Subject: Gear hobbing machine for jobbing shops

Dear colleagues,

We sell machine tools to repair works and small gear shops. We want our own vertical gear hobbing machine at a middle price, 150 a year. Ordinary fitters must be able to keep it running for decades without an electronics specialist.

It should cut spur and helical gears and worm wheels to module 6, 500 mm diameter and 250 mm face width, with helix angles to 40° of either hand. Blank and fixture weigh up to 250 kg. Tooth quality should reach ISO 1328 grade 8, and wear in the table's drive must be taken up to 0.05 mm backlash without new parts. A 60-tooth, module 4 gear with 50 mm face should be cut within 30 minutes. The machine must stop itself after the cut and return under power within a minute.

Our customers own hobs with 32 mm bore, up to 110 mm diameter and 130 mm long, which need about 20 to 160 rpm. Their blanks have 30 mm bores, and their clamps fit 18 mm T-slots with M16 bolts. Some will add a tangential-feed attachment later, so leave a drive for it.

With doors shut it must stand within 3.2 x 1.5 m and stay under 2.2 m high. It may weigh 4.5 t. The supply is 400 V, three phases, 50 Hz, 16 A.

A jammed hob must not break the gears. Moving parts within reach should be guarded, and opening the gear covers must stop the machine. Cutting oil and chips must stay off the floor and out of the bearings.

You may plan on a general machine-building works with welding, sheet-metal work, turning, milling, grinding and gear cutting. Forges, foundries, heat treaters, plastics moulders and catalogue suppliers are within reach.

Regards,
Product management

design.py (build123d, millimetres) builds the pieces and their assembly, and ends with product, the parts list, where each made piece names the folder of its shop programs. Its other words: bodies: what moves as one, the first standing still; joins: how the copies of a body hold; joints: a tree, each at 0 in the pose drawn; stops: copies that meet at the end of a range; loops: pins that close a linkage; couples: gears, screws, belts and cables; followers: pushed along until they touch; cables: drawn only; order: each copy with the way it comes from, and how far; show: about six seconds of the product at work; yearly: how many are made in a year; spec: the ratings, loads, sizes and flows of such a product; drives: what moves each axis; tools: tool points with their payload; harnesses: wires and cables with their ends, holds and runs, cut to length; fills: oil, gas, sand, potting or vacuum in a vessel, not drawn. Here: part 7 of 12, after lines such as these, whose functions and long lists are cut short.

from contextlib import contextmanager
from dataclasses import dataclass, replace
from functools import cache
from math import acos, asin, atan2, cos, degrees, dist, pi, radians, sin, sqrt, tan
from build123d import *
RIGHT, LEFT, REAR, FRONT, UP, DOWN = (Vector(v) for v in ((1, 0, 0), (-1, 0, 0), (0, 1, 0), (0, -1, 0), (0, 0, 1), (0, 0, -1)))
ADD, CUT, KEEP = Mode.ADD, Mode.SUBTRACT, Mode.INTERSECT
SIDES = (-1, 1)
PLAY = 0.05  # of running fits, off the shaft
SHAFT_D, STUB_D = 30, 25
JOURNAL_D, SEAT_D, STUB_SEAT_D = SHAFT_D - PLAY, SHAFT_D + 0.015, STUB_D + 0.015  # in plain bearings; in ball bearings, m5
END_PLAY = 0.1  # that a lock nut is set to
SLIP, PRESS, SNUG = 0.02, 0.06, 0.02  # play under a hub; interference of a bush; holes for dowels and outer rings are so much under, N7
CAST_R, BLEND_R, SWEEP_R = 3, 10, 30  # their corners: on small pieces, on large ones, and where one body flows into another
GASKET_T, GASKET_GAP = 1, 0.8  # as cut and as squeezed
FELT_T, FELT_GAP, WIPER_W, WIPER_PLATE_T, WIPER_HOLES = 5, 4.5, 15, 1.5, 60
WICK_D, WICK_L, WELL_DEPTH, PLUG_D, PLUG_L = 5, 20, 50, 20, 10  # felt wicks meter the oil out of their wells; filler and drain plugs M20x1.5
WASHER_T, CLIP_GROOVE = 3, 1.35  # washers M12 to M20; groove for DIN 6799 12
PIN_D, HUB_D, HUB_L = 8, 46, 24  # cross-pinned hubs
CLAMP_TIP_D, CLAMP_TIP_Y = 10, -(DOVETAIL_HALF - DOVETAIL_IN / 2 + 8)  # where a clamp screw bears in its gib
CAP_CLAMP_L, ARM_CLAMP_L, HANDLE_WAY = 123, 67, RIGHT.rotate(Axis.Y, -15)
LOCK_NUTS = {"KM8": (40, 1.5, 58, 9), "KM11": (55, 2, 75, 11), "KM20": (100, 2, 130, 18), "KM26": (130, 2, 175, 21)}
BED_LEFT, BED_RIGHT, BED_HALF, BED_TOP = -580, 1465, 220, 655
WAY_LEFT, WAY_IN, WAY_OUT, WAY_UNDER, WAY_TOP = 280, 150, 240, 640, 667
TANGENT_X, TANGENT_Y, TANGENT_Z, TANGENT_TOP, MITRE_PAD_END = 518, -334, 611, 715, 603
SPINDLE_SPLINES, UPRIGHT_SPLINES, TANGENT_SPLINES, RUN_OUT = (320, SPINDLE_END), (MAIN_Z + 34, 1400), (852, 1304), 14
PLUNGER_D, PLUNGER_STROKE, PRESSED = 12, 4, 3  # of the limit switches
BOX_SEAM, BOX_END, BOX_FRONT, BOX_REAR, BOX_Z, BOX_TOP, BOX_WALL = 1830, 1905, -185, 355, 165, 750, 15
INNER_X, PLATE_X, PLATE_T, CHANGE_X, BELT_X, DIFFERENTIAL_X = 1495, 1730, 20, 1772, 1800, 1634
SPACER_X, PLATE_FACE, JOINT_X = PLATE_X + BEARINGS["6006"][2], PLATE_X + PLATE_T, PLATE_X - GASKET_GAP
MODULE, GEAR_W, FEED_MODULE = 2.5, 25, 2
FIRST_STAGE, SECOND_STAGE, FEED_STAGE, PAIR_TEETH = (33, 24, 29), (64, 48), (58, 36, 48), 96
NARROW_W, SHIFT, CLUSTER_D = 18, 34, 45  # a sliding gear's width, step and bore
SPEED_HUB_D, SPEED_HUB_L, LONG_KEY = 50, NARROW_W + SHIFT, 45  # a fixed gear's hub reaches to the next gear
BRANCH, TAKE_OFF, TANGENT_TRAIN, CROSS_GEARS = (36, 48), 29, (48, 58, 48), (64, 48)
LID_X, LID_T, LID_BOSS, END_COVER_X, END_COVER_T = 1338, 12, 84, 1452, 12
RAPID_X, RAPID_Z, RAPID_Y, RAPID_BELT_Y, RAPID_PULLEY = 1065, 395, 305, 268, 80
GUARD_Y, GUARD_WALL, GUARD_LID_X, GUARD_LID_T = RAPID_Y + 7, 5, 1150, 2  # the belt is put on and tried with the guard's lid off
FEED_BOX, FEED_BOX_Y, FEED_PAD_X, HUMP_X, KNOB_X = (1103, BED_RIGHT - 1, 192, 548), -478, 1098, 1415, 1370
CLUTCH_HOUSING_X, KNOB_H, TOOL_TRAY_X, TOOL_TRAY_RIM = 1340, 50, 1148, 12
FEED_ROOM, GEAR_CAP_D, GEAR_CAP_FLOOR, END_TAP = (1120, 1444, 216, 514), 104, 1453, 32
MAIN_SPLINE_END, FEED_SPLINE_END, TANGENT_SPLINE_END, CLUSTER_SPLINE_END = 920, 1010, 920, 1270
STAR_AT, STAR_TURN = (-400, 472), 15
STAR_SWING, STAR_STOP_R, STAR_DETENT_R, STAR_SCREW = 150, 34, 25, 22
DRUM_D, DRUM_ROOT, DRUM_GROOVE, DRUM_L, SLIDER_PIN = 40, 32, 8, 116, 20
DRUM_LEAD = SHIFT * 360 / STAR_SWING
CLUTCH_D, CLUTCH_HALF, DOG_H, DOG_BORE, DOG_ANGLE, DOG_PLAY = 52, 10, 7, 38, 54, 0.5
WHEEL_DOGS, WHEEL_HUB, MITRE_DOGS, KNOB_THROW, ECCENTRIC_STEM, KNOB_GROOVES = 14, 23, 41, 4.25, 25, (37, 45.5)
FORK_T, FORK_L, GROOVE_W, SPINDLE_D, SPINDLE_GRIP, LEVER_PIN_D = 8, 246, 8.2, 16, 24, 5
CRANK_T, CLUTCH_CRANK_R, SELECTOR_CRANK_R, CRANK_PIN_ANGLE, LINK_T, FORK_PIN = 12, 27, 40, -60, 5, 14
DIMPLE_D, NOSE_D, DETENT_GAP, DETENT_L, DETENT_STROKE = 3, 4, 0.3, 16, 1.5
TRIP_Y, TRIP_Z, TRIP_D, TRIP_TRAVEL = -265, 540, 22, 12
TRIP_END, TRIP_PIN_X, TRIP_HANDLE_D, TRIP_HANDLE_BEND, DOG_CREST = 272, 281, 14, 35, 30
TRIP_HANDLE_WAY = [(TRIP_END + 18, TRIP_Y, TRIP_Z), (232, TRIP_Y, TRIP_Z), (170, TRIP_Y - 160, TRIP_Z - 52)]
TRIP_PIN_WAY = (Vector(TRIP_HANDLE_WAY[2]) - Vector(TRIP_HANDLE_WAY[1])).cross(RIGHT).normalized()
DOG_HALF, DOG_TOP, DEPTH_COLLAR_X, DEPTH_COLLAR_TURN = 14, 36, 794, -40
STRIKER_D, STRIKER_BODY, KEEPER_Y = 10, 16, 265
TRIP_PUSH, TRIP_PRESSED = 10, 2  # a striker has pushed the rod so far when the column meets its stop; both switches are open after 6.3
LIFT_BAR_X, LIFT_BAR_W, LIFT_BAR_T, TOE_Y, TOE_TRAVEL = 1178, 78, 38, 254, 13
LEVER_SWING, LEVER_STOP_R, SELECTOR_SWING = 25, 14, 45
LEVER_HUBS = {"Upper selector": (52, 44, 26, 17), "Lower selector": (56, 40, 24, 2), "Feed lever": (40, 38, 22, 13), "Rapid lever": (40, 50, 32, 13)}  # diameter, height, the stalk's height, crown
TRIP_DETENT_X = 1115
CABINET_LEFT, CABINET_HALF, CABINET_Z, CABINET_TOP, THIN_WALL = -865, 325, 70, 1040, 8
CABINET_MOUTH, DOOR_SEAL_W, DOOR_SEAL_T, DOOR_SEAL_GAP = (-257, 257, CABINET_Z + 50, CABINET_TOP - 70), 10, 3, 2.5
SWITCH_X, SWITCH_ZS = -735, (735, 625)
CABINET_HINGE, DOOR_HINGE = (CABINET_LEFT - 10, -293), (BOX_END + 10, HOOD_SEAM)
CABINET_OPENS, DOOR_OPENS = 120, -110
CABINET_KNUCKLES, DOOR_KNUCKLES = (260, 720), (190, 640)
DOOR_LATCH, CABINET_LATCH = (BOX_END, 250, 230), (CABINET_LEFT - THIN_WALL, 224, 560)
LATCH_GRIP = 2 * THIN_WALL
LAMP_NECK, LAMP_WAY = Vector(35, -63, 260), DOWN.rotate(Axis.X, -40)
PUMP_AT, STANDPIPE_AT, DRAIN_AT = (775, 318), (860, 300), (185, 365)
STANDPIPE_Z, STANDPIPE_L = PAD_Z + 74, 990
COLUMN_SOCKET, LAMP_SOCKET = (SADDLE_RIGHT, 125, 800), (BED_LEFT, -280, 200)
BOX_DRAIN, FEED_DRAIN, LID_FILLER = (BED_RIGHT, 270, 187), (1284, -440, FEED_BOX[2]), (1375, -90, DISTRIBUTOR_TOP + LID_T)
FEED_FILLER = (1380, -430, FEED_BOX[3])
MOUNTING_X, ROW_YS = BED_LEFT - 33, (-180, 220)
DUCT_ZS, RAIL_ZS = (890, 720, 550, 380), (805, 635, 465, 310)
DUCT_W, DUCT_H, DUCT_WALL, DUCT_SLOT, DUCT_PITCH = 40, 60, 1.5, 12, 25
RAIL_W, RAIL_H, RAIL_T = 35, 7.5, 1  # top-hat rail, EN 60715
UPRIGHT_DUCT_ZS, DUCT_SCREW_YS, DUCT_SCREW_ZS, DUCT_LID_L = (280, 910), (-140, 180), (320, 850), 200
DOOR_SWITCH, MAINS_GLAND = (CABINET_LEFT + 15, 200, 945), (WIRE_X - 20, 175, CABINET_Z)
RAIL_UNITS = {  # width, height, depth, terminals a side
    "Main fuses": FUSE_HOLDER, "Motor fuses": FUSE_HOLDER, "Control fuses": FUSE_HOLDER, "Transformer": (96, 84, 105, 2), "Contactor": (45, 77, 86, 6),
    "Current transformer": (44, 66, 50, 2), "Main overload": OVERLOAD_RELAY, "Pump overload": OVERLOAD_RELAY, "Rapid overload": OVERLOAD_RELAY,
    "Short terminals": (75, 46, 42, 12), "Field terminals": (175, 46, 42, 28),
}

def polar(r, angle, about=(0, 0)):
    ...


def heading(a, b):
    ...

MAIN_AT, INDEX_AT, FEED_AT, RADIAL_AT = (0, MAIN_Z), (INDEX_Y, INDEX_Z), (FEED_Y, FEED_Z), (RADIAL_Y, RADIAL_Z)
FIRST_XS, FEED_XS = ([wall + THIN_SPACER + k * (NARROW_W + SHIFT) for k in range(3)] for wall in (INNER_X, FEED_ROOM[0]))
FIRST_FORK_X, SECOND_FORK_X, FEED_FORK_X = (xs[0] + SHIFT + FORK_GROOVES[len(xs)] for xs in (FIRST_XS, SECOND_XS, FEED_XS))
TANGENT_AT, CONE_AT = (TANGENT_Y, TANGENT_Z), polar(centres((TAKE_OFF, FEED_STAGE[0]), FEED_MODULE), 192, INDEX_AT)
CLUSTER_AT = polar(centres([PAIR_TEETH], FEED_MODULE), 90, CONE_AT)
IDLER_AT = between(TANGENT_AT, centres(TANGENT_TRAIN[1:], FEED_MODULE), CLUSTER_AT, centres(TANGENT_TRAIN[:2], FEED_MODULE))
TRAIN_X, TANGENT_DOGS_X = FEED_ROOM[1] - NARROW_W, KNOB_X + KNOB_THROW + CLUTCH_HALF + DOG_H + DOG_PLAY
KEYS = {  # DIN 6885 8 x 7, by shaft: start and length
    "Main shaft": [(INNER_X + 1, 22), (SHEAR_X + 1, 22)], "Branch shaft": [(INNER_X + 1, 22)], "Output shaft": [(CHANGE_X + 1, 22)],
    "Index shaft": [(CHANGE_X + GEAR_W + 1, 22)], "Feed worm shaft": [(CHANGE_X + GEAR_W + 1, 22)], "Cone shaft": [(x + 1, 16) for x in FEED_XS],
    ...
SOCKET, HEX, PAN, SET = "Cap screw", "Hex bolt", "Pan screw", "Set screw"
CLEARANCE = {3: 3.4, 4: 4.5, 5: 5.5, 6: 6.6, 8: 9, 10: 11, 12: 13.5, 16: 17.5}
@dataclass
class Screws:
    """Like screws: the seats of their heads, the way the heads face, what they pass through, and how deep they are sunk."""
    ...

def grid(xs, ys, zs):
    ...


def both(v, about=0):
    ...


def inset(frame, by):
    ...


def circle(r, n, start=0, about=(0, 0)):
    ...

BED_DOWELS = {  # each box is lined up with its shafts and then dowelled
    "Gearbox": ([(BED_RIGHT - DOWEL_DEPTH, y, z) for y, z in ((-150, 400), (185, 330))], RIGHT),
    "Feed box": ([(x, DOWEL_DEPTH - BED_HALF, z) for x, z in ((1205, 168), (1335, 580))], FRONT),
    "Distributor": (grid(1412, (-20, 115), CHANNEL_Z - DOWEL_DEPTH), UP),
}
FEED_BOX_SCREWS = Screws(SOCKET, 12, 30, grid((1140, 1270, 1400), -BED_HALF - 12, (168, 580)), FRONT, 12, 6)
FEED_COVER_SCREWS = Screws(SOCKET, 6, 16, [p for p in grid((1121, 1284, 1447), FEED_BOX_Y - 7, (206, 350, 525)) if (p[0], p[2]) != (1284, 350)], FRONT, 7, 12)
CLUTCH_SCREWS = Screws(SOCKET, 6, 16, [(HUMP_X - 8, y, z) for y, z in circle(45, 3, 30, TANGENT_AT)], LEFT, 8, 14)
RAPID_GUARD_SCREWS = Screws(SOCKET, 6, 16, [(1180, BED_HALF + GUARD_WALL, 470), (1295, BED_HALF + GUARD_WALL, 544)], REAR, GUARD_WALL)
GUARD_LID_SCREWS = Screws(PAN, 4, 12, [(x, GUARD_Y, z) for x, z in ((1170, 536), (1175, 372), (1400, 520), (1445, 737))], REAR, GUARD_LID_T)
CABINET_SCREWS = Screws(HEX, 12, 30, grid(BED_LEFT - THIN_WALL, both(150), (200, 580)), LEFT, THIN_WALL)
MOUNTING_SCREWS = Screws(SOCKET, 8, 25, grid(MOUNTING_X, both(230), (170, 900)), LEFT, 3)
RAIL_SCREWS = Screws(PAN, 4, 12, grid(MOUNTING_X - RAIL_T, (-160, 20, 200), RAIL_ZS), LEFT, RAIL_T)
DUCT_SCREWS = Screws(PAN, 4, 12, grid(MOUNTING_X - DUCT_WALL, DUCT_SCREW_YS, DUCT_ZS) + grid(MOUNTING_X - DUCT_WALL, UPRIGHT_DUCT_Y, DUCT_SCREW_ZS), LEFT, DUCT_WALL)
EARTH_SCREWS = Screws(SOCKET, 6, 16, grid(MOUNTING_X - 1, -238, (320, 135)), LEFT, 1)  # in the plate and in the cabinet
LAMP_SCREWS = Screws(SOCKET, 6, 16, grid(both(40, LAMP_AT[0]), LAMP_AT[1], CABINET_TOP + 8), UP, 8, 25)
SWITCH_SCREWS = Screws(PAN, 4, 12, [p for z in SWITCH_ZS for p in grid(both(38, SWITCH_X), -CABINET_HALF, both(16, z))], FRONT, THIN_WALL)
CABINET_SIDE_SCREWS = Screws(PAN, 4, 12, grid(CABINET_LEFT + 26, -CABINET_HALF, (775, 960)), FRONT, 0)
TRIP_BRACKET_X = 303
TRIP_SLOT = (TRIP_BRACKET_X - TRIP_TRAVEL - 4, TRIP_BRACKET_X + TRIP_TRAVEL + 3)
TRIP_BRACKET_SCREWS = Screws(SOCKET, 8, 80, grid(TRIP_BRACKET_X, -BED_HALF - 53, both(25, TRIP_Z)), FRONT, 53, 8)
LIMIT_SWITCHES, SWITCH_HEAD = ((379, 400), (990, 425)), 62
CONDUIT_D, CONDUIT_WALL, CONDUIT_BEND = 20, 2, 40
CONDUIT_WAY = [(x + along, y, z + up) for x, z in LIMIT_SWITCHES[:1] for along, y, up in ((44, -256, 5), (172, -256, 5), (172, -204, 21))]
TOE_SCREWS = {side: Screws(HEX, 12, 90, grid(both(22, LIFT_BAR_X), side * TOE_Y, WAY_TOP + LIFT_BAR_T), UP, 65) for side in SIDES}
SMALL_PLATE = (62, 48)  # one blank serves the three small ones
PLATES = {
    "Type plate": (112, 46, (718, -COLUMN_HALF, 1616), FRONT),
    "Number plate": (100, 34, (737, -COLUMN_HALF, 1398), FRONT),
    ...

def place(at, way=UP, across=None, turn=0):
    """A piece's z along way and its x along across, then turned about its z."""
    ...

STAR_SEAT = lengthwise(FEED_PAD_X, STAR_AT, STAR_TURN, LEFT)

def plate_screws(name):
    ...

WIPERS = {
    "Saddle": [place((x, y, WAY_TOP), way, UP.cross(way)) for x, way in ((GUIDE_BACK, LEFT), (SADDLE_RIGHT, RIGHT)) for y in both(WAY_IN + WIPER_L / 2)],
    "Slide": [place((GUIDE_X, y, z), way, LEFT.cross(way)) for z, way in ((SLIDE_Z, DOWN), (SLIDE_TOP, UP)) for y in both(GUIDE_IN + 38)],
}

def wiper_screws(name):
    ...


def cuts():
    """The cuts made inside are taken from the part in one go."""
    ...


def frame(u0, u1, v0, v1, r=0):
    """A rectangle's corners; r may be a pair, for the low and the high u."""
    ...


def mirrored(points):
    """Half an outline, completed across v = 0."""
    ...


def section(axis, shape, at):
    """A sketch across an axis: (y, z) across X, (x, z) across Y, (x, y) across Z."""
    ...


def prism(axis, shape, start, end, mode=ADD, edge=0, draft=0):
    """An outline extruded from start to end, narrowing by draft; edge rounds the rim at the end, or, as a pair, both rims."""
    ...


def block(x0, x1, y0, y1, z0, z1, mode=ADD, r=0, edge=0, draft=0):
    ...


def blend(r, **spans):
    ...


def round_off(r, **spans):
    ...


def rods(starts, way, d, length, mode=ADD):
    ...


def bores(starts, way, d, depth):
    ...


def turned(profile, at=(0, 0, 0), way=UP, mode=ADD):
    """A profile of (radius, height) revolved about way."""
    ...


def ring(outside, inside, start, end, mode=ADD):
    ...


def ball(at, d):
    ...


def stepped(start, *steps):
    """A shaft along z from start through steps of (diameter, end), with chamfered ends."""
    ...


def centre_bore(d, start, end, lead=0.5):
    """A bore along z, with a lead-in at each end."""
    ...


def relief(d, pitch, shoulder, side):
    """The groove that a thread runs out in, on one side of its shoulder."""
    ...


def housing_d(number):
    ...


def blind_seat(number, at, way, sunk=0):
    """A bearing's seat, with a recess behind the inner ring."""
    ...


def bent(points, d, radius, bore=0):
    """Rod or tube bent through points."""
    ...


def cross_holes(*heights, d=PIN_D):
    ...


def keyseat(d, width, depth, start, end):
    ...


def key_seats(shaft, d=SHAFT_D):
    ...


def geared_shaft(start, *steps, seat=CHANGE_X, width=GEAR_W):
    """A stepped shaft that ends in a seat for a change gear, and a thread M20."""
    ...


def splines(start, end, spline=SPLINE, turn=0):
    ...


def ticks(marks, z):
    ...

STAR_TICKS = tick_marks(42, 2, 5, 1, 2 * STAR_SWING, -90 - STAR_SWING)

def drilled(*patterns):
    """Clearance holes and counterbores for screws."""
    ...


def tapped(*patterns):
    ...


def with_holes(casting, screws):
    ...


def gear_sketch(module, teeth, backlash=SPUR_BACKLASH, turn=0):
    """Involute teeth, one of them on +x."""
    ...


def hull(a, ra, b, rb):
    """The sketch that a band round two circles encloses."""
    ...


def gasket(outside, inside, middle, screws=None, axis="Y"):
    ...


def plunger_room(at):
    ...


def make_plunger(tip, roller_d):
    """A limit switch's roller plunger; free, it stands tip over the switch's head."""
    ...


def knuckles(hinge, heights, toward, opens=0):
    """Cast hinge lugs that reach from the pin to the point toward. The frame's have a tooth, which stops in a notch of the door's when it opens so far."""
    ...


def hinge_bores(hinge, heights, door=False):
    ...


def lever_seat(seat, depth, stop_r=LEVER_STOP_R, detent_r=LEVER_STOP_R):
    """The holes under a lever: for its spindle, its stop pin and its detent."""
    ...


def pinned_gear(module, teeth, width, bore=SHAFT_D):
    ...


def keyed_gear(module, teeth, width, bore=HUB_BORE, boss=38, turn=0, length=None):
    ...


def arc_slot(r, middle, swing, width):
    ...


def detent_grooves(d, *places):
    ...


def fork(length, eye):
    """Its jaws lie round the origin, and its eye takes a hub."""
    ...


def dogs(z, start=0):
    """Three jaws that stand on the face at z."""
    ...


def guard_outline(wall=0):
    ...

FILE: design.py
def rapid_guard_casting():
    with BuildPart() as guard:
        prism("Y", guard_outline(), BED_HALF, GUARD_Y, edge=1.5)
        block(GUARD_LID_X, BED_RIGHT, BED_HALF, WAY_OUT + 2, WAY_UNDER - 2, WAY_TOP + 2, CUT)
        prism("Z", [(GUARD_LID_X, BED_HALF), (GUARD_LID_X, WAY_OUT + 2), (LID_X, WAY_OUT + 2), (LID_X, WAY_OUT - 4), (BED_RIGHT, WAY_OUT - 4), (BED_RIGHT, BED_HALF)], WAY_TOP, BOX_TOP + 16, CUT)
        with BuildPart(mode=CUT):
            prism("Y", guard_outline(GUARD_WALL), BED_HALF, GUARD_Y)
            block(0, GUARD_LID_X + 8, GUARD_Y - GUARD_WALL, GUARD_Y, 0, BOX_TOP, CUT)
            block(GUARD_LID_X + 10, 1315, BED_HALF, BED_HALF + GUARD_WALL, 0, BOX_TOP, CUT)  # its foot on the bed
            block(LID_X, BED_RIGHT, WAY_OUT - 4, WAY_OUT + 2, WAY_TOP + 2, BOX_TOP + 16, CUT)  # above the bed's way it is shut on both sides
            bores(list(GUARD_LID_SCREWS.seats), FRONT, 12, 20)
        block(GUARD_LID_X, BED_RIGHT, GUARD_Y - GUARD_LID_T, GUARD_Y, 0, BOX_TOP + 16, CUT)
        prism("Y", hull((RAPID_X - 3, RAPID_Z), 66, (RAPID_X + 6, RAPID_Z), 66), RAPID_Y, GUARD_Y, CUT)
    return guard.part


def make_rapid_guard():
    with BuildPart() as guard:
        add(rapid_guard_casting())
        drilled(RAPID_GUARD_SCREWS)
        tapped(GUARD_LID_SCREWS)
    return guard.part


def make_guard_lid():
    with BuildPart() as lid:
        prism("Y", guard_outline(), GUARD_Y - GUARD_LID_T, GUARD_Y)
        block(0, GUARD_LID_X + 1, BED_HALF, GUARD_Y, 0, BOX_TOP, CUT)
        drilled(GUARD_LID_SCREWS)
    return lid.part


# ---------------------------------------------------------------- Feed box and trips


def feed_box_casting():
    (x0, x1, z0, z1), front = FEED_BOX, FEED_BOX_Y + GASKET_GAP
    with BuildPart() as box:
        prism("Y", frame(*FEED_BOX, 22), -BED_HALF, front)
        prism("Y", frame(x0, x1, 148, 602, 12), -BED_HALF, -BED_HALF - 18, edge=4)
        prism("Y", frame(x0, x1, z1 - 40, z1 + 18, 14), -BED_HALF, -288, edge=6)
        prism("X", [(FEED_BOX_Y + 4, z1 - 24), (FEED_BOX_Y + 4, z1 + 36, 14), (TANGENT_Y - 42, TANGENT_Z + 70, 50), (-262, TANGENT_Z + 70, 50), (-262, z1 - 24)], x1, HUMP_X, edge=6)
        with BuildPart():  # the rim of the tool tray
            block(TOOL_TRAY_X, HUMP_X + 30, FEED_BOX_Y + 14, -266, z1 - 1, z1 + TOOL_TRAY_RIM, r=14)
            block(TOOL_TRAY_X + 10, HUMP_X + 20, FEED_BOX_Y + 24, -276, z1 + TOOL_TRAY_RIM, z1, CUT, r=6, edge=4)
            round_off(4, z=z1 + TOOL_TRAY_RIM)
        rods((x0 + 5, *STAR_AT), LEFT, 96, x0 + 5 - FEED_PAD_X)
        prism("X", [(-238, 262, 30), (-238, 372, 30), (-330, 440, 30), (-398, 420, 30), (-398, 262, 44)], x0 + 5, FEED_PAD_X + 1, edge=2)
        rods((x0 + 5, TRIP_Y, TRIP_Z), LEFT, 40, 14)
        with BuildPart(mode=CUT):
            prism("Y", frame(*FEED_ROOM, 4), front, -BED_HALF - 12, edge=CAST_R)
            bores([(x, front, z) for x, _, z in FEED_COVER_SCREWS.seats if FEED_ROOM[2] < z < FEED_ROOM[3]], REAR, 22, 30)
            prism("X", hull(IDLER_AT, 64, TANGENT_AT, 54), TRAIN_X - 2, FEED_ROOM[1])
    return box.part


def make_feed_box():
    (x0, x1, _, _), (left, right, floor, _) = FEED_BOX, FEED_ROOM
    with BuildPart() as box:
        add(feed_box_casting())
        with cuts():
            bores((FEED_PAD_X, *INDEX_AT), RIGHT, 36, x1 - FEED_PAD_X)
            bores([(right, *CONE_AT), (right, *CLUSTER_AT)], RIGHT, housing_d("6006"), x1 - right)
            blind_seat("6006", (left, *CONE_AT), LEFT)
            blind_seat("6205", (left, *CLUSTER_AT), LEFT)
            bores((left - 1, *STAR_AT), RIGHT, DRUM_D, x1 - x0)
            bores((right, *IDLER_AT), RIGHT, STUB_D - SNUG, x1 - right)
            bores((right, *TANGENT_AT), RIGHT, GEAR_CAP_D, x1 - right)
            bores((HUMP_X, *TANGENT_AT), RIGHT, CLUTCH_D + 4, 12)
            bores((TRIP_DETENT_X, TRIP_Y, TRIP_Z), UP, 8, 30)
            bores(FEED_DRAIN, UP, 12, floor - FEED_DRAIN[2])
        with cuts():
            lever_seat(STAR_SEAT, left - FEED_PAD_X, STAR_STOP_R, STAR_DETENT_R)
            bores((x0 - 9, TRIP_Y, TRIP_Z), RIGHT, TRIP_D, 40 + TRIP_TRAVEL)
            bores(*BED_DOWELS["Feed box"], 12, 33)
            drilled(FEED_BOX_SCREWS)
            bores(FEED_FILLER, DOWN, 12, FEED_BOX[3] - FEED_ROOM[3])
            tapped(FEED_COVER_SCREWS, CLUTCH_SCREWS)
    return box.part


def feed_cover_casting():
    with BuildPart() as cover:
        prism("Y", frame(*FEED_BOX, 22), FEED_BOX_Y, FEED_BOX_Y - 17, edge=14)
        for x, _, z in FEED_COVER_SCREWS.seats:
            turned([(0, 0), (17.5, 0), (14, 18, 4), (0, 18)], (x, FEED_BOX_Y, z), FRONT)
        blend(2, y=(FEED_BOX_Y, FEED_BOX_Y - 17))
        prism("Y", frame(*inset(FEED_BOX, 36), 12), FEED_BOX_Y, FEED_BOX_Y - 9, CUT, edge=4)
    return cover.part


def make_feed_cover():
    return with_holes(feed_cover_casting(), FEED_COVER_SCREWS)


def make_feed_gasket():
    return gasket(frame(*FEED_BOX, 22), frame(*inset(FEED_BOX, 30), 12), FEED_BOX_Y + GASKET_GAP / 2, FEED_COVER_SCREWS)


def make_index_pinion():
    return pinned_gear(FEED_MODULE, TAKE_OFF, NARROW_W, 36)


def make_feed_gear(teeth):
    if teeth in FEED_STAGE[:2]:  # its hub reaches to the next gear
        return keyed_gear(FEED_MODULE, teeth, NARROW_W, boss=44, length=SPEED_HUB_L)
    return keyed_gear(FEED_MODULE, teeth, NARROW_W)


def make_sliding_feed_gear(teeth):
    return keyed_gear(FEED_MODULE, teeth, NARROW_W, CLUSTER_D, 60, 180 / teeth)


def make_cone_shaft():
    with BuildPart() as shaft:
        stepped(FEED_ROOM[0] - 13, (SEAT_D, FEED_ROOM[0]), (SHAFT_D - SLIP, FEED_XS[2] + NARROW_W), (36, FEED_ROOM[1]), (SEAT_D, FEED_ROOM[1] + 13))
        key_seats("Cone shaft")
    return shaft.part


def make_cluster_shaft():
    left, right, _, _ = FEED_ROOM
    with BuildPart() as shaft:
        geared_shaft(left - 15, (STUB_SEAT_D, left), (JOURNAL_D, CLUSTER_SPLINE_END), (25, CLUSTER_SPLINE_END + RUN_OUT), (SHAFT_D - SLIP, right), (SEAT_D, FEED_BOX[1]), (SHAFT_D - SLIP, PLATE_X), (SEAT_D, SPACER_X))
        splines(left, CLUSTER_SPLINE_END)
        key_seats("Cluster shaft")
        cross_holes(PLATE_X - HUB_L / 2)
    return shaft.part


def make_shift_drum():
    """The star turns it, and its helical groove leads the fork from gear to gear."""
    middle, end = FEED_FORK_X + SLIDER_PIN, FEED_BOX[1] - 8
    groove = Solid.sweep(section("Y", frame(DRUM_ROOT / 2, DRUM_D / 2 + 1, *both(DRUM_GROOVE / 2)), 0).face(), Wire([Edge.make_helix(DRUM_LEAD, DRUM_LEAD, DRUM_D / 2)]), is_frenet=True)
    with BuildPart() as drum:
        with Locations(Location((0, 0, middle), (0, 0, 45))):
            Cylinder((DRUM_D - PLAY) / 2, DRUM_L)
        for z in (middle - DRUM_LEAD, middle):
            add(Pos(0, 0, z) * groove, mode=CUT, clean=False)
        stepped(FEED_PAD_X - SPINDLE_GRIP - 3, (SPINDLE_D - PLAY, FEED_ROOM[0] - 1 + END_PLAY), (DRUM_ROOT - 2, FEED_ROOM[1]), (DRUM_D - PLAY, end))
    return drum.part


def make_feed_fork():
    """Its hub slides on the drum, and carries the pin that the drum's groove leads."""
    reach = dist(STAR_AT, CLUSTER_AT)
    with BuildPart() as blade:
        add(fork(reach, DRUM_D + 8))
        rods((reach, 0, -FORK_T / 2), UP, DRUM_D + 14, 2 * SLIDER_PIN + FORK_T / 2)
        bores((reach, 0, -FORK_T / 2), UP, DRUM_D, 2 * SLIDER_PIN + FORK_T / 2)
        bores((reach, 0, SLIDER_PIN), Vector(polar(1, 180 - heading(CLUSTER_AT, STAR_AT))), 6 - SNUG, DRUM_D)
    return blade.part


def make_star_hub():
    with BuildPart() as hub:
        stepped(0, (84, 16), (62, 48))
        for x, y in circle(1, 4):
            bores((29 * x, 29 * y, 36), Vector(-x, -y, 0), 10, 16)
            bores((29 * x, 29 * y, 36), Vector(x, y, 0), 14, 4)
        bores((0, 0, 48), DOWN, 10, 20)
        ticks(STAR_TICKS, 0)
        with cuts():
            bores((0, 0, 0), UP, SPINDLE_D, SPINDLE_GRIP + 4)
            bores((0, 0, STAR_SCREW), REAR, 8, 32)
            prism("Z", arc_slot(STAR_STOP_R, 180, STAR_SWING - 0.2, 6.2), 0, 7, CUT)
            bores([(*polar(STAR_DETENT_R, side * STAR_SWING), 0) for side in (-1, 0, 1)], UP, DIMPLE_D, 2)
    return hub.part


def make_idler_gear():
    with BuildPart() as gear:
        prism("Z", gear_sketch(FEED_MODULE, TANGENT_TRAIN[1]), 1, NARROW_W - 1)
        centre_bore(housing_d("6205"), 1, NARROW_W - 1)
    return gear.part


def make_clutch_gear():
    """Runs loose on the tangent shaft until its clutch takes it."""
    face = FEED_ROOM[1] - TANGENT_DOGS_X - END_PLAY
    with BuildPart() as gear:
        prism("Z", gear_sketch(FEED_MODULE, TANGENT_TRAIN[2]), 1, NARROW_W - 1)
        rods((0, 0, END_PLAY), UP, CLUTCH_D, face - END_PLAY)
        dogs(face)
        centre_bore(STUB_D, END_PLAY, face)
    return gear.part


def make_gear_cap():
    with BuildPart() as cap:
        stepped(FEED_ROOM[1], (GEAR_CAP_D + PRESS, FEED_BOX[1]))
        centre_bore(STUB_D, FEED_ROOM[1], GEAR_CAP_FLOOR)
        bores((0, 0, GEAR_CAP_FLOOR), UP, 42, FEED_BOX[1] - GEAR_CAP_FLOOR)
    return cap.part


def clutch_housing_casting():
    with BuildPart() as housing:
        turned([(0, CLUTCH_HOUSING_X), (24, CLUTCH_HOUSING_X, 3), (24, 1348, CAST_R), (35, 1348, 6), (35, 1394, CAST_R), (55, 1394, 5), (55, HUMP_X), (0, HUMP_X)], (0, *TANGENT_AT), RIGHT)
        rods((KNOB_X, TANGENT_Y, TANGENT_Z + 18), UP, 38, KNOB_H - 18)
    return housing.part


def make_clutch_housing():
    with BuildPart() as housing:
        add(clutch_housing_casting())
        bores((CLUTCH_HOUSING_X, *TANGENT_AT), RIGHT, SHAFT_D, 20)
        bores((KNOB_X - KNOB_THROW - CLUTCH_HALF - END_PLAY, *TANGENT_AT), RIGHT, CLUTCH_D + 4, 70)
        bores((KNOB_X, *TANGENT_AT), UP, ECCENTRIC_STEM, KNOB_H)
        bores((KNOB_X, TANGENT_Y, TANGENT_Z + KNOB_GROOVES[0]), REAR, 8, 30)
        drilled(CLUTCH_SCREWS)
    return housing.part


def make_clutch_eccentric():
    """Half a turn throws the clutch from one dead centre to the other; a screw in the lower groove keeps it in, and an O-ring in the upper one brakes it."""
    with BuildPart() as stem:
        stepped(CLUTCH_D / 2 + 0.5, (ECCENTRIC_STEM - PLAY, KNOB_H + END_PLAY), (12, KNOB_H + 18))
        relief(12, 1.75, KNOB_H + END_PLAY, 1)
        for z, width in zip(KNOB_GROOVES, (8.2, 3.4)):
            ring(ECCENTRIC_STEM, ECCENTRIC_STEM - 4, *both(width / 2, z), CUT)
        bores((KNOB_THROW, 0, CLUTCH_D / 2), UP, PIN_D - SNUG, 16)
    return stem.part


def make_clutch_knob():
    """A star knob, DIN 6336, tapped M12."""
    with BuildPart() as knob:
        turned([(0, 20), (6, 20), (6, 0), (14, 0), (13, 20), (27, 23), (27, 38, 5), (0, 38)])
        bores([(x, y, 20) for x, y in circle(31, 7)], UP, 15, 20)
    return knob.part


def make_trip_rod():
    pin_way = Vector(TRIP_PIN_WAY.Y, TRIP_PIN_WAY.Z)
    with BuildPart() as rod:
        stepped(TRIP_END, (TRIP_D - 2 * PLAY, LIMIT_SWITCHES[1][0] + DOG_HALF), (30, 1082), (TRIP_D - 2 * PLAY, FEED_BOX[0] + 31))
        bores((0, 0, TRIP_END), UP, TRIP_HANDLE_D, TRIP_HANDLE_WAY[0][0] - TRIP_END)
        bores(UP * TRIP_PIN_X - pin_way * TRIP_D, pin_way, 4, 2 * TRIP_D)
        keyseat(TRIP_D, 6.2, 3, *TRIP_SLOT)  # a pin in the bracket keeps it from turning, and stops it
        detent_grooves(TRIP_D, TRIP_DETENT_X)
    return rod.part


def make_trip_handle():
    with BuildPart() as handle:
        bent(TRIP_HANDLE_WAY, TRIP_HANDLE_D, TRIP_HANDLE_BEND)
        bores(Vector(TRIP_PIN_X, TRIP_Y, TRIP_Z) - TRIP_PIN_WAY * TRIP_D, TRIP_PIN_WAY, 4, 2 * TRIP_D)
    return handle.part

def make_trip_bracket():
    with BuildPart() as bracket:
        block(*both(16, TRIP_BRACKET_X), -BED_HALF, TRIP_Y - 16, *both(35, TRIP_Z))
        bores((TRIP_BRACKET_X - 16, TRIP_Y, TRIP_Z), RIGHT, TRIP_D, 32)
        bores((TRIP_BRACKET_X, -BED_HALF, TRIP_Z), FRONT, 6 - SNUG, -BED_HALF - TRIP_Y)
        drilled(TRIP_BRACKET_SCREWS)
    return bracket.part


def make_trip_dog():
    """Its crest holds a limit switch closed; at the end of the column's travel a striker meets its top."""
    with BuildPart() as dog:
        prism("Y", [(side * x, z) for side in SIDES for x, z in [(1, -DOG_CREST), (DOG_HALF, 12 - DOG_CREST), (DOG_HALF, DOG_TOP)][::side]], -22, DOG_HALF)
        block(*both(DOG_HALF), -22, -DOG_HALF, DOG_TOP - 12, DOG_TOP, CUT)  # the mitre box passes over it
        bores((-DOG_HALF, 0, 0), RIGHT, TRIP_D, 2 * DOG_HALF)
        bores((0, 0, 0), FRONT, 8, 22)
    return dog.part


def make_trip_collar():
    """The depth trip. With its finger turned aside, as here, it slides past the strikers to any place between the dogs; with the finger up, it ends the infeed there."""
    with BuildPart() as collar:
        prism("Z", hull((0, 0), 22, (0, DOG_TOP - 6), 6), -9, 9)
        Hole(TRIP_D / 2)
        bores((0, 0, 0), LEFT, 8, 22)
    return collar.part


def make_striker():
    with BuildPart() as striker:
        stepped(-20, (STRIKER_D, 0), (STRIKER_BODY, 48))
        relief(STRIKER_D, 1.5, 0, -1)
        for side in SIDES:
            block(side * 6.5, side * 9, -9, 9, 36, 48, CUT)
    return striker.part


def make_limit_switch():
    """A cast-cased limit switch, with an entry at the side."""
    with BuildPart() as switch:
        prism("Y", [(-43, 48, 8), (-43, -30, 14), (0, -50, 20), (43, -30, 14), (43, 48, 8)], 0, -66, edge=5)
        prism("Y", frame(-64, 64, 36, 64, 8), 0, -6)
        block(-28, 28, -60, -8, 48, SWITCH_HEAD, r=5)
        rods((40, -36, 5), RIGHT, 28, 14)
        rods([(-32, -66, 37), (32, -66, 37), (0, -66, -37)], FRONT, 8, 1.5)
        plunger_room((0, TRIP_Y + BED_HALF, SWITCH_HEAD))
        with cuts():
            bores((44, -36, 5), RIGHT, CONDUIT_D, 10)
            bores(grid(both(54), 0, 50), FRONT, CLEARANCE[6], 6)
    return switch.part


def make_trip_plunger(switch):
    return make_plunger(TRIP_Z - DOG_CREST + TRIP_PRESSED - LIMIT_SWITCHES[switch][1] - SWITCH_HEAD, 16)


def make_switch_conduit():
    with BuildPart() as pipe:
        bent(CONDUIT_WAY, CONDUIT_D, CONDUIT_BEND, CONDUIT_D - 2 * CONDUIT_WALL)
    return pipe.part


def make_lifting_bar():
    half = [(282, WAY_UNDER), (282, WAY_TOP + LIFT_BAR_T, 5)]
    with BuildPart() as bar:
        prism("X", half + [(-p[0], *p[1:]) for p in reversed(half)], *both(LIFT_BAR_W / 2, LIFT_BAR_X))
        block(*both(LIFT_BAR_W, LIFT_BAR_X), *both(WAY_OUT + 0.2), WAY_UNDER, WAY_TOP, CUT)
        rods((LIFT_BAR_X, 0, WAY_TOP + LIFT_BAR_T), UP, 76, 36)
        bores((LIFT_BAR_X, 0, WAY_TOP), UP, 30, 80)
        for side in SIDES:
            for x, y, z in TOE_SCREWS[side].seats:
                block(*both(6.25, x), y - side * 6, y + side * (TOE_TRAVEL + 6), WAY_UNDER, z, CUT, r=6)
    return bar.part


def make_bar_clamp():
    with BuildPart() as clamp:
        block(*both(LIFT_BAR_W / 2), WAY_OUT - TOE_Y - TOE_TRAVEL + 1, 26, -26, 0, r=3)
        bores(grid(both(22), 0, 0), DOWN, 12, 26)
    return clamp.part


# ---------------------------------------------------------------- Cabinet, lamp and coolant pump


def cabinet_casting():
    x, y, z = DOOR_SWITCH
    with BuildPart() as cabinet:
        prism("Y", [(CABINET_LEFT, CABINET_Z - 30), (BED_LEFT, CABINET_Z - 30), (BED_LEFT, CABINET_TOP, 24), (CABINET_LEFT, CABINET_TOP, 24)], *both(CABINET_HALF))
        fillet([e for side in (0, -1) for e in cabinet.faces().sort_by(Axis.Y)[side].edges() if e.center().Z > CABINET_Z], 22)
        block(CABINET_LEFT, BED_LEFT, *both(CABINET_HALF), 0, CABINET_Z, CUT)
        prism("Y", frame(CABINET_LEFT + THIN_WALL, BED_LEFT - THIN_WALL, CABINET_Z + THIN_WALL, CABINET_TOP - THIN_WALL, 16), *both(CABINET_HALF - THIN_WALL), CUT, (14, 14))
        prism("X", frame(*CABINET_MOUTH, 16), CABINET_LEFT, CABINET_LEFT + THIN_WALL, CUT)
        for side in SIDES:
            rods((SWITCH_X, side * (CABINET_HALF - 4), 978), FRONT * side, 60, 36)
            bores((SWITCH_X, side * CABINET_HALF, 978), FRONT * side, 36, 32)  # for lifting pins; blind, so that the cabinet stays shut
        turned([(0, 0), (44, 0), (42, 7, 3), (30, 7), (30, 3), (0, 3)], (SWITCH_X, CABINET_HALF, 700), REAR)
        rods(grid(SWITCH_X, CABINET_HALF, both(40, 700)), REAR, 18, 10)
        rods([(BED_LEFT - 4, y, z) for _, y, z in MOUNTING_SCREWS.seats + EARTH_SCREWS.seats[1:]], LEFT, 26, 26)
        blend(CAST_R, y=both(CABINET_HALF - THIN_WALL))
        rods((BED_LEFT - 30, *EARTH_SCREWS.seats[1][1:]), LEFT, 20, 3)
        prism("Y", [(x, z - 18), (x + THIN_WALL, z - 18), (x + THIN_WALL, z + 45, 6), (CABINET_LEFT + 4, z + 45), (CABINET_LEFT + 4, z + 33), (x, z + 33)], *both(18, y))
        prism("X", frame(-70, 70, 180, 300, 30), BED_LEFT, BED_LEFT - THIN_WALL, CUT)  # for the wires into the bed
        prism("X", frame(*inset(CABINET_MOUTH, -DOOR_SEAL_W), 16 + DOOR_SEAL_W), CABINET_LEFT, CABINET_LEFT + DOOR_SEAL_GAP, CUT)  # for the door's seal
        knuckles(CABINET_HINGE, CABINET_KNUCKLES, (CABINET_LEFT + 0.5, -294))
    return cabinet.part


def make_cabinet():
    with BuildPart() as cabinet:
        add(cabinet_casting())
        with cuts():
            bores(grid(SWITCH_X, -CABINET_HALF, SWITCH_ZS), REAR, 14, THIN_WALL)
            for at, way, d in ((LAMP_SOCKET, LEFT, 16), (DOOR_SWITCH, RIGHT, 18), (MAINS_GLAND, UP, 25)):
                bores(at, way, d, THIN_WALL)
            hinge_bores(CABINET_HINGE, CABINET_KNUCKLES)
        drilled(CABINET_SCREWS, SWITCH_SCREWS)
        tapped(CABINET_SIDE_SCREWS, MOUNTING_SCREWS, EARTH_SCREWS, LAMP_SCREWS, *map(plate_screws, ("Rating plate", "Switch plate")))
    return cabinet.part


def cabinet_door_casting():
    with BuildPart() as door:
        prism("X", frame(-270, 270, CABINET_Z + 36, CABINET_TOP - 56, 22), CABINET_LEFT, CABINET_LEFT - THIN_WALL, edge=4)
        knuckles(CABINET_HINGE, CABINET_KNUCKLES, (CABINET_LEFT - 8, -252), CABINET_OPENS)
    return door.part


def make_cabinet_door():
    with BuildPart() as door:
        add(cabinet_door_casting())
        hinge_bores(CABINET_HINGE, CABINET_KNUCKLES, True)
        bores(CABINET_LATCH, RIGHT, 22, THIN_WALL)
    return door.part


def make_door_seal():
    span = (CABINET_LEFT + DOOR_SEAL_GAP - DOOR_SEAL_T, CABINET_LEFT + DOOR_SEAL_GAP)
    with BuildPart() as strip:
        prism("X", frame(*inset(CABINET_MOUTH, -DOOR_SEAL_W), 16 + DOOR_SEAL_W), *span)
        prism("X", frame(*CABINET_MOUTH, 16), *span, CUT)
    return strip.part


def make_mounting_plate():
    with BuildPart() as plate:
        prism("X", [(-250, 150, 6), (-90, 150, 6), (-90, 260, 20), (90, 260, 20), (90, 150, 6), (250, 150, 6), (250, 920, 6), (-250, 920, 6)], MOUNTING_X + 3, MOUNTING_X)
        drilled(MOUNTING_SCREWS)
        tapped(RAIL_SCREWS, DUCT_SCREWS, EARTH_SCREWS)
    return plate.part


def make_rail():
    half = [(0, 13.5), (RAIL_H - RAIL_T, 13.5), (RAIL_H - RAIL_T, RAIL_W / 2), (RAIL_H, RAIL_W / 2), (RAIL_H, 13.5 - RAIL_T), (RAIL_T, 13.5 - RAIL_T)]
    with BuildPart() as rail:
        prism("Y", mirrored([(-x, z) for x, z in half]), *ROW_YS)
        bores([(0, y, 0) for _, y, z in RAIL_SCREWS.seats if z == RAIL_ZS[0]], LEFT, CLEARANCE[4], RAIL_T)
    return rail.part


def make_duct(start, end, screws, mouths=()):
    """Slotted wiring duct along x, with its fingers broken out where other ducts meet it."""
    with BuildPart() as duct:
        block(start, end, *both(DUCT_W / 2), 0, DUCT_H)
        with cuts():
            block(start, end, *both(DUCT_W / 2 - DUCT_WALL), DUCT_WALL, DUCT_H, CUT)
            bores(grid(screws, 0, 0), UP, CLEARANCE[4], DUCT_WALL)
        with cuts():
            for x in range(int(start) + 30, int(end) - DUCT_SLOT, DUCT_PITCH):
                block(*both(DUCT_SLOT / 2, x), *both(DUCT_W), 10, DUCT_H - 6, CUT)
        for x in mouths:
            block(*both(DUCT_W / 2 - DUCT_WALL, x), 0, DUCT_W, DUCT_WALL, DUCT_H - 6, CUT)
    return duct.part


def make_duct_lid():
    with BuildPart() as lid:
        half = [(DUCT_H + DUCT_WALL, DUCT_W / 2), (DUCT_H, DUCT_W / 2), (DUCT_H, DUCT_W / 2 - DUCT_WALL), (DUCT_H - 4, DUCT_W / 2 - DUCT_WALL), (DUCT_H - 4, DUCT_W / 2 - 2 * DUCT_WALL), (DUCT_H, DUCT_W / 2 - 2 * DUCT_WALL)]
        prism("X", [(y, z) for z, y in mirrored(half)], 0, DUCT_LID_L)
    return lid.part


def make_rail_unit(name):
    """Switchgear that clips on the rail: z from the plate, x along the rail; the wires enter at the top and the bottom."""
    width, height, depth, poles = RAIL_UNITS[name]
    shoulder, foot = max(40, 0.7 * depth), [(RAIL_H, RAIL_W / 2), (RAIL_H - RAIL_T, RAIL_W / 2), (RAIL_H - RAIL_T, RAIL_W / 2 - 0.6), (3, RAIL_W / 2 + 1)]
    with BuildPart() as unit:
        prism("X", [(y, z) for z, y in mirrored([(3, height / 2), (shoulder, height / 2), (shoulder, height / 2 - 14), (depth, height / 2 - 15)])], *both(width / 2))
        with cuts():
            prism("X", [(y, z) for z, y in mirrored(foot)], *both(width / 2), CUT)
            for x, side, _ in grid(pole_places(width, poles), SIDES, 0):
                bores((x, side * height / 2, DUCT_H / 2), FRONT * side, 4, 4)
                bores((x, side * (height / 2 - 7), shoulder), DOWN, 4.5, 5)
    return unit.part


def pole_places(width, poles):
    return [width * ((k + 0.5) / poles - 0.5) for k in range(poles)]


def make_cam_switch():
    with BuildPart() as switch:
        block(-45, 45, -32, 32, -THIN_WALL - 8, -THIN_WALL, r=6)
        rods((0, 0, -THIN_WALL), DOWN, 60, 62)
        bores((0, 0, -THIN_WALL), DOWN, 10, 20)
        bores(grid(both(38), both(16), -THIN_WALL), DOWN, 4, 8)
    return switch.part


def make_switch_lever():
    with BuildPart() as lever:
        turned([(0, -28), (5 - PLAY, -28), (5 - PLAY, 1), (25, 1), (23, 20, 8), (0, 20)])
        prism("Z", hull((0, 0), 15, (72, 0), 7), 12, 26, edge=4)
        ball((74, 0, 22), 30)
    return lever.part


def make_lamp_stand():
    with BuildPart() as stand:
        block(-50, 50, -38, 38, 0, 26, r=6, edge=3)
        turned([(0, 26), (32, 26), (32, 44, 6), (11, 58), (10, 80), (0, 80)])
        bent(way := [Vector(0, 0, 70), Vector(0, 0, 150), Vector(24, -4, 250), LAMP_NECK], 14, 45)
        for a, b, first in ((*way[:2], 13), (*way[1:3], 8)):  # the gooseneck's coils
            rods([a + (b - a).normalized() * run for run in range(first, 72, 5)], b - a, 16, 3)
        drilled(Screws(SOCKET, 6, 16, grid(both(40), 0, 8), UP, 8, 25))
        add(lamp_place() * lamp_cup())
    return stand.part


def lamp_place():
    return place(LAMP_NECK + FRONT * 36, LAMP_WAY, LAMP_WAY.cross(UP))


def lamp_cup():
    with BuildPart() as cup:
        turned([(0, -52), (22, -52, 14), (44, -10, 50), (50, 18), (0, 18)])
        turned([(0, 18), (51, 18), (61, 95), (59, 95), (49.5, 20), (15, 20), (15, 40), (28, 60, 16), (20, 84, 14), (0, 84)])  # shade and bulb
    return cup.part


def make_coolant_pump():
    outlet = Vector(STANDPIPE_AT) - Vector(PUMP_AT)
    with BuildPart() as pump:
        turned([(0, -80), (50, -80), (50, 0), (85, 0), (85, 12), (52, 12), (50, 100), (66, 112), (66, 228, 16), (0, 228)])
        block(-36, 36, 50, 96, 140, 205, r=8, edge=5)
        rods((0, 0, 62), outlet, 38, outlet.length)
        rods(outlet + UP * 40, UP, 42, 50)
        bores(outlet + UP * 90, DOWN, 21, 16)
        bores([(x, y, 0) for x, y in circle(74, 4, 45)], UP, CLEARANCE[8], 12)
    return pump.part


def make_standpipe():
    with BuildPart() as pipe:
        ring(21, 15, 0, STANDPIPE_L)
    return pipe.part


# ---------------------------------------------------------------- Fitting: every copy in its order of assembly

PLACES, BODIES, JOINS, JOINTS, COUPLES, LOOPS, FOLLOWERS, STOPS, STEPS = {}, {"frame": []}, [], {}, [], [], [], [], [[]]
HOME, MARKS = Location(), {}  # the copies of the switchgear by their marks in the circuit


def coming(way, travel):
    """A way in: one direction, or a list of moves from the place outward."""
    return {"path": [list(move) for move in way]} if isinstance(way, list) else {"from": list(way), "travel": travel}


def copy(piece, at=HOME, body="frame"):
    PLACES.setdefault(piece, []).append(at)
    BODIES.setdefault(body, []).append(f"{piece}-{len(PLACES[piece])}")
    return BODIES[body][-1]


def step(copies, way, travel=150, **more):
    STEPS[-1].append({"put": copies, **(coming(way, travel) if way is not None else {}), **more})


def fit(piece, at=HOME, way=None, body="frame", travel=150, press=None, **more):
    name = copy(piece, at, body)
    step([name], way, travel, **more)
    if press:
        JOINS.append([name, press, "press"])
    return name


@contextmanager
def aside(name, way, travel=300, **more):
    """What is fitted inside is built on the bench, and then put on as one."""
    STEPS.append([])
    yield
    steps = STEPS.pop()
    STEPS[-1].append({"group": name, "steps": steps})
    step(["@" + name], way, travel, **more)


def fasten(screws, body="frame", within=HOME, travel=None, round_about=None):
    """round_about: a point; each screw is then brought in sideways toward it."""
    names = [copy(screws.name, within * place(at, screws.way), body) for at in screws.seats]
    if round_about:
        for name, at in zip(names, screws.seats):
            step([name], [screws.way * (screws.length + screws.sink + 0.5), Vector(*(0 if c is None else v - c for v, c in zip(at, round_about))).normalized() * travel])
    else:
        step(names, along(within * place((0, 0, 0), screws.way)), travel or screws.length + screws.sink + 2)
    return names


def along(at):
    return at.z_axis.direction


def across(at):
    return at.x_axis.direction


def lifted(at, z):
    return at * Pos(0, 0, z)


def joint(name, kind, on, at, **more):
    JOINTS[name] = {"name": name, "type": kind, "on": on, "moves": name, "at": list(at.position), "axis": list(along(at)), **more}
    return name


def sense(name, way):
    return round(Vector(JOINTS[name]["axis"]).dot(way))


def where(name):
    piece, _, number = name.rpartition("-")
    return PLACES[piece][int(number) - 1]


def body_of(name):
    return next(body for body, names in BODIES.items() if name in names)


def couple(follower, driver, ratio, **more):
    """ratio: about the two copies' own z."""
    a, b = body_of(follower), body_of(driver)
    COUPLES.append({"follows": a, "drive": b, "ratio": ratio * sense(a, along(where(follower))) * sense(b, along(where(driver))), "between": [follower, driver], **more})


def splined(follower, driver, ratio=1):
    couple(follower, driver, ratio * round(along(where(follower)).dot(along(where(driver)))))


def spur(follower, teeth, driver, driver_teeth):
    splined(follower, driver, -driver_teeth / teeth)


def worm_ratio(wheel, worm, pair):
    """Turns of the wheel for one of its right-hand worm."""
    toward = (where(worm).position - where(wheel).position).normalized()
    return -round(along(where(wheel)).cross(toward).dot(along(where(worm)))) / pair[2]


def stops(name, low, high):
    STOPS.extend({"joint": name, "at": at, "between": pair} for at, pair in zip(JOINTS[name]["range"], (low, high)) if pair)


def pin(hub, z, shaft, side=1, turn=0, path=None):
    at = lifted(where(hub), z) * Rot(0, 0, turn)
    way = across(at) * side
    fit("Cross pin", place(at.position - way * 22.5, way, along(at)), path or way, body_of(hub), 47, shaft)


def lever_pin(at, shaft, path=None):
    fit("Lever pin", place(at.position - across(at) * 15, across(at), along(at)), path or across(at), body_of(shaft), 32, shaft)


def key(shaft, *numbers, d=SHAFT_D, path=None):
    for number in numbers or [0]:
        start, length = KEYS[shaft.rpartition("-")[0]][number]
        fit(f"Key 8x7x{length}", where(shaft) * Pos(d / 2 - 4, 0, start), path or across(where(shaft)), body_of(shaft), 10, shaft)


def end_screw(at, body):
    """A washer and a screw on a shaft's end."""
    washer = fit("Large washer M12", at, along(at), body, 20)
    fit("Hex bolt M12x30", lifted(at, WASHER_T), along(at), body, 30)
    return washer


def bearing(number, at, way, shaft, housing, travel=30):
    """shaft and housing: (copy, body) that take the inner and the outer ring; no copy where the ring slides in its seat."""
    rings = [copy(f"Bearing {number} {ring}", at, body) for ring, (_, body) in (("inner", shaft), ("outer", housing))]
    step(rings, way, travel)
    JOINS.extend([ring, seat[0], "press"] for ring, seat in zip(rings, (shaft, housing)) if seat[0])


def nut_on(at, d, body):
    fit(f"Washer M{d}", at, along(at), body, 40)
    return fit(f"Nut M{d}", lifted(at, WASHER_T), along(at), body, 40)


def jam_nuts(size, at, way, body):
    """The first nut sets the end play, and the second locks it."""
    for z in (0, LOCK_NUTS[size][3]):
        fit(f"Lock nut {size}", lifted(at, z), way, body)


def gib_screws(screws, body):
    """The first screw in each hole sets the gib, and the second is jammed on it."""
    for behind in (0, screws.length):
        fasten(screws, body, Pos(screws.way * behind), 3 * screws.length)


def wick(mouth, housing):
    fit("Wick", lifted(Pos(mouth), -WELL_DEPTH), UP, body_of(housing), WELL_DEPTH + WICK_L + 5, housing)
    fit("Screw plug", lifted(Pos(mouth), -1), UP, body_of(housing), 20)


def bed_dowels(box):
    seats, way = BED_DOWELS[box]
    for at in seats:
        fit("Dowel 12x30", place(at, way), way, travel=40, press="Bed-1")


def set_screw(at, way, r, body):
    fit("Set screw M8x10", place(at.position + way * (r + 10), way, along(at)), way, body, 30)


def stalk(at, way, body, short=False):
    seat = Plane(at, z_dir=way).location
    fit("Short stalk" if short else "Lever stalk", seat, way, body, 20)
    fit("Ball knob 25" if short else "Ball knob 36", lifted(seat, 38.5 if short else 93.12), way, body, 20)


def clamp(name, piece, reach, x, z, gib, handle):
    at = place((x, CLAMP_TIP_Y, z), FRONT, handle)
    with aside(name, FRONT, 130):
        screw = fit(piece, at, body=name)
        fit("Clamp handle", seat := at * place(UP * reach + HANDLE_WAY * 14, HANDLE_WAY), along(seat), name, 20)
    joint(name, "screw", body_of(gib), at, pitch=2, range=[0, 70], holds_by=[screw, gib])


def door(name, piece, hung_on, shuts_on, hinge, heights, opens, latch, path):
    with aside(name, path):
        leaf = fit(piece, body=name)
        unit = [copy("Latch body", latch, name), copy("Latch knob", latch, knob := name + " latch")]
        step(unit, along(latch))
        fit("Latch tongue", latch, -along(latch), knob, 20)
        fasten(Screws(SOCKET, 6, 16, [(0, 0, -LATCH_GRIP - 4)], DOWN, 4), knob, latch)
    for z in heights:
        fit("Dowel 8x50", Pos(*hinge, z), [UP * 55, along(latch) * 100], press=hung_on)
    joint(knob, "hinge", name, latch, holds_by=unit)
    joint(name, "hinge", "frame", Pos(*hinge, 0), range=sorted((0, opens)), after={knob: 90}, holds_by="hand", lifts_off=True)
    stops(name, *([leaf, shuts_on], [leaf, hung_on])[:: 1 if opens > 0 else -1])


COLUMN, SLIDE, HEAD_BODY = ("Hob column-1", "radial"), ("Hob slide-1", "vertical"), ("Hob head-1", "swivel")
GEARBOX, PLATE, FEED_CASE, CARRIER = ("Gearbox-1", "frame"), ("Bearing plate-1", "frame"), ("Feed box-1", "frame"), ("Carrier-1", "frame")


def plates(*names, body="frame"):
    for name in names:
        width, height, at, way = PLATES[name]
        small = (width, height) == SMALL_PLATE
        fit("Lever plate" if small else name, place(at, way, turn=90 * small), way, body, 5)
        fasten(plate_screws(name), body)


def wipers(name, body):
    for at, screws in zip(WIPERS[name], wiper_screws(name)):
        way = [along(at) * 2, at.y_axis.direction * 60]
        fit("Wiper", at, way, body)
        fit("Wiper plate", lifted(at, FELT_GAP), way, body)
        fasten(screws, body)


def switch(name, piece, at, plunger, head, pressed, cams, way=None, body="frame"):
    """A limit switch; its plunger stands at head, is pressed in so far, and follows the cams."""
    unit = [copy(piece, at, body), copy(plunger, lifted(head, -pressed), name)]
    step(unit, way)
    MARKS[name] = unit[0]
    joint(name, "slide", body, head, range=[pressed - PLUNGER_STROKE, pressed])
    stops(name, unit, unit)
    FOLLOWERS.append({"joint": name, "between": [unit[1], *cams], "toward": 1})


def detent(name, at, notched, way):
    """A spring plunger that stands in a dimple of the copy notched, whose face lies at at; returns the pair that holds."""
    seat, pressed = lifted(at, -DETENT_GAP), round(DETENT_STROKE - DETENT_GAP - (NOSE_D - sqrt(NOSE_D**2 - DIMPLE_D**2)) / 2, 2)
    unit = [copy("Detent", seat), copy("Detent nose", lifted(seat, -pressed), name)]
    step(unit, way, 50)
    joint(name, "slide", "frame", seat, range=[pressed - DETENT_STROKE, pressed])
    stops(name, unit, unit)
    FOLLOWERS.append({"joint": name, "between": [unit[1], notched], "toward": 1})
    return [unit[1], notched]


def setting(name, seat, hub, housing, settings, stop_r=LEVER_STOP_R, detent_r=LEVER_STOP_R):
    """The stop pin and the detent under a lever's hub, and its joint."""
    stop = fit("Dowel 6x14", seat * Pos(-stop_r, 0, -8), along(seat), press=housing)
    joint(name, "hinge", "frame", seat, range=[settings[0], settings[-1]], holds_by=detent(name + " detent", seat * Pos(detent_r, 0), hub, along(seat)))
    stops(name, [hub, stop], [hub, stop])


def lever(piece, at, spindle, foot):
    """A hub with its stalk, pressed on its spindle."""
    name, (d, _, arm_z, _) = piece.lower(), LEVER_HUBS[piece]
    with aside(name, UP, 200):
        stem = fit(spindle, foot, body=name)
        fit(piece, at, UP, name, press=stem)
        stalk((at * Pos(d / 2 + 10, 0, arm_z)).position, across(at), name, d < 50)
    return stem


def clutch_crank(name, piece, at, path):
    with aside(name + " crank", path):
        arm = fit(piece, at, body=name)
        return fit("Dowel 8x20", at * Pos(CLUTCH_CRANK_R, 0, CRANK_T - 20), DOWN, name, 30, arm)


def clutch(name, piece, at, shaft, travel, finger, way):
    """A dog clutch that slides on its shaft's key as the finger pushes it."""
    sleeve = fit(piece, at, way, joint(name, "slide", shaft, at, range=sorted((0, travel))))
    FOLLOWERS.append({"joint": name, "between": [sleeve, finger], "pushed": True})
    return sleeve


def cluster(name, kind, stage, at, fork):
    """Sliding gears on their sleeve; they turn in their fork, and travel with it."""
    sleeve = fit(("Double sleeve", "Triple sleeve")[len(stage) - 2], at, body=joint(name, "hinge", fork, at))
    key(sleeve, *range(len(KEYS[sleeve[:-2]])), d=CLUSTER_D)
    return sleeve, [fit(f"Sliding {kind} gear {PAIR_TEETH - teeth}", lifted(at, k * NARROW_W), LEFT, name, 70, sleeve) for k, teeth in reversed(list(enumerate(stage)))][::-1]
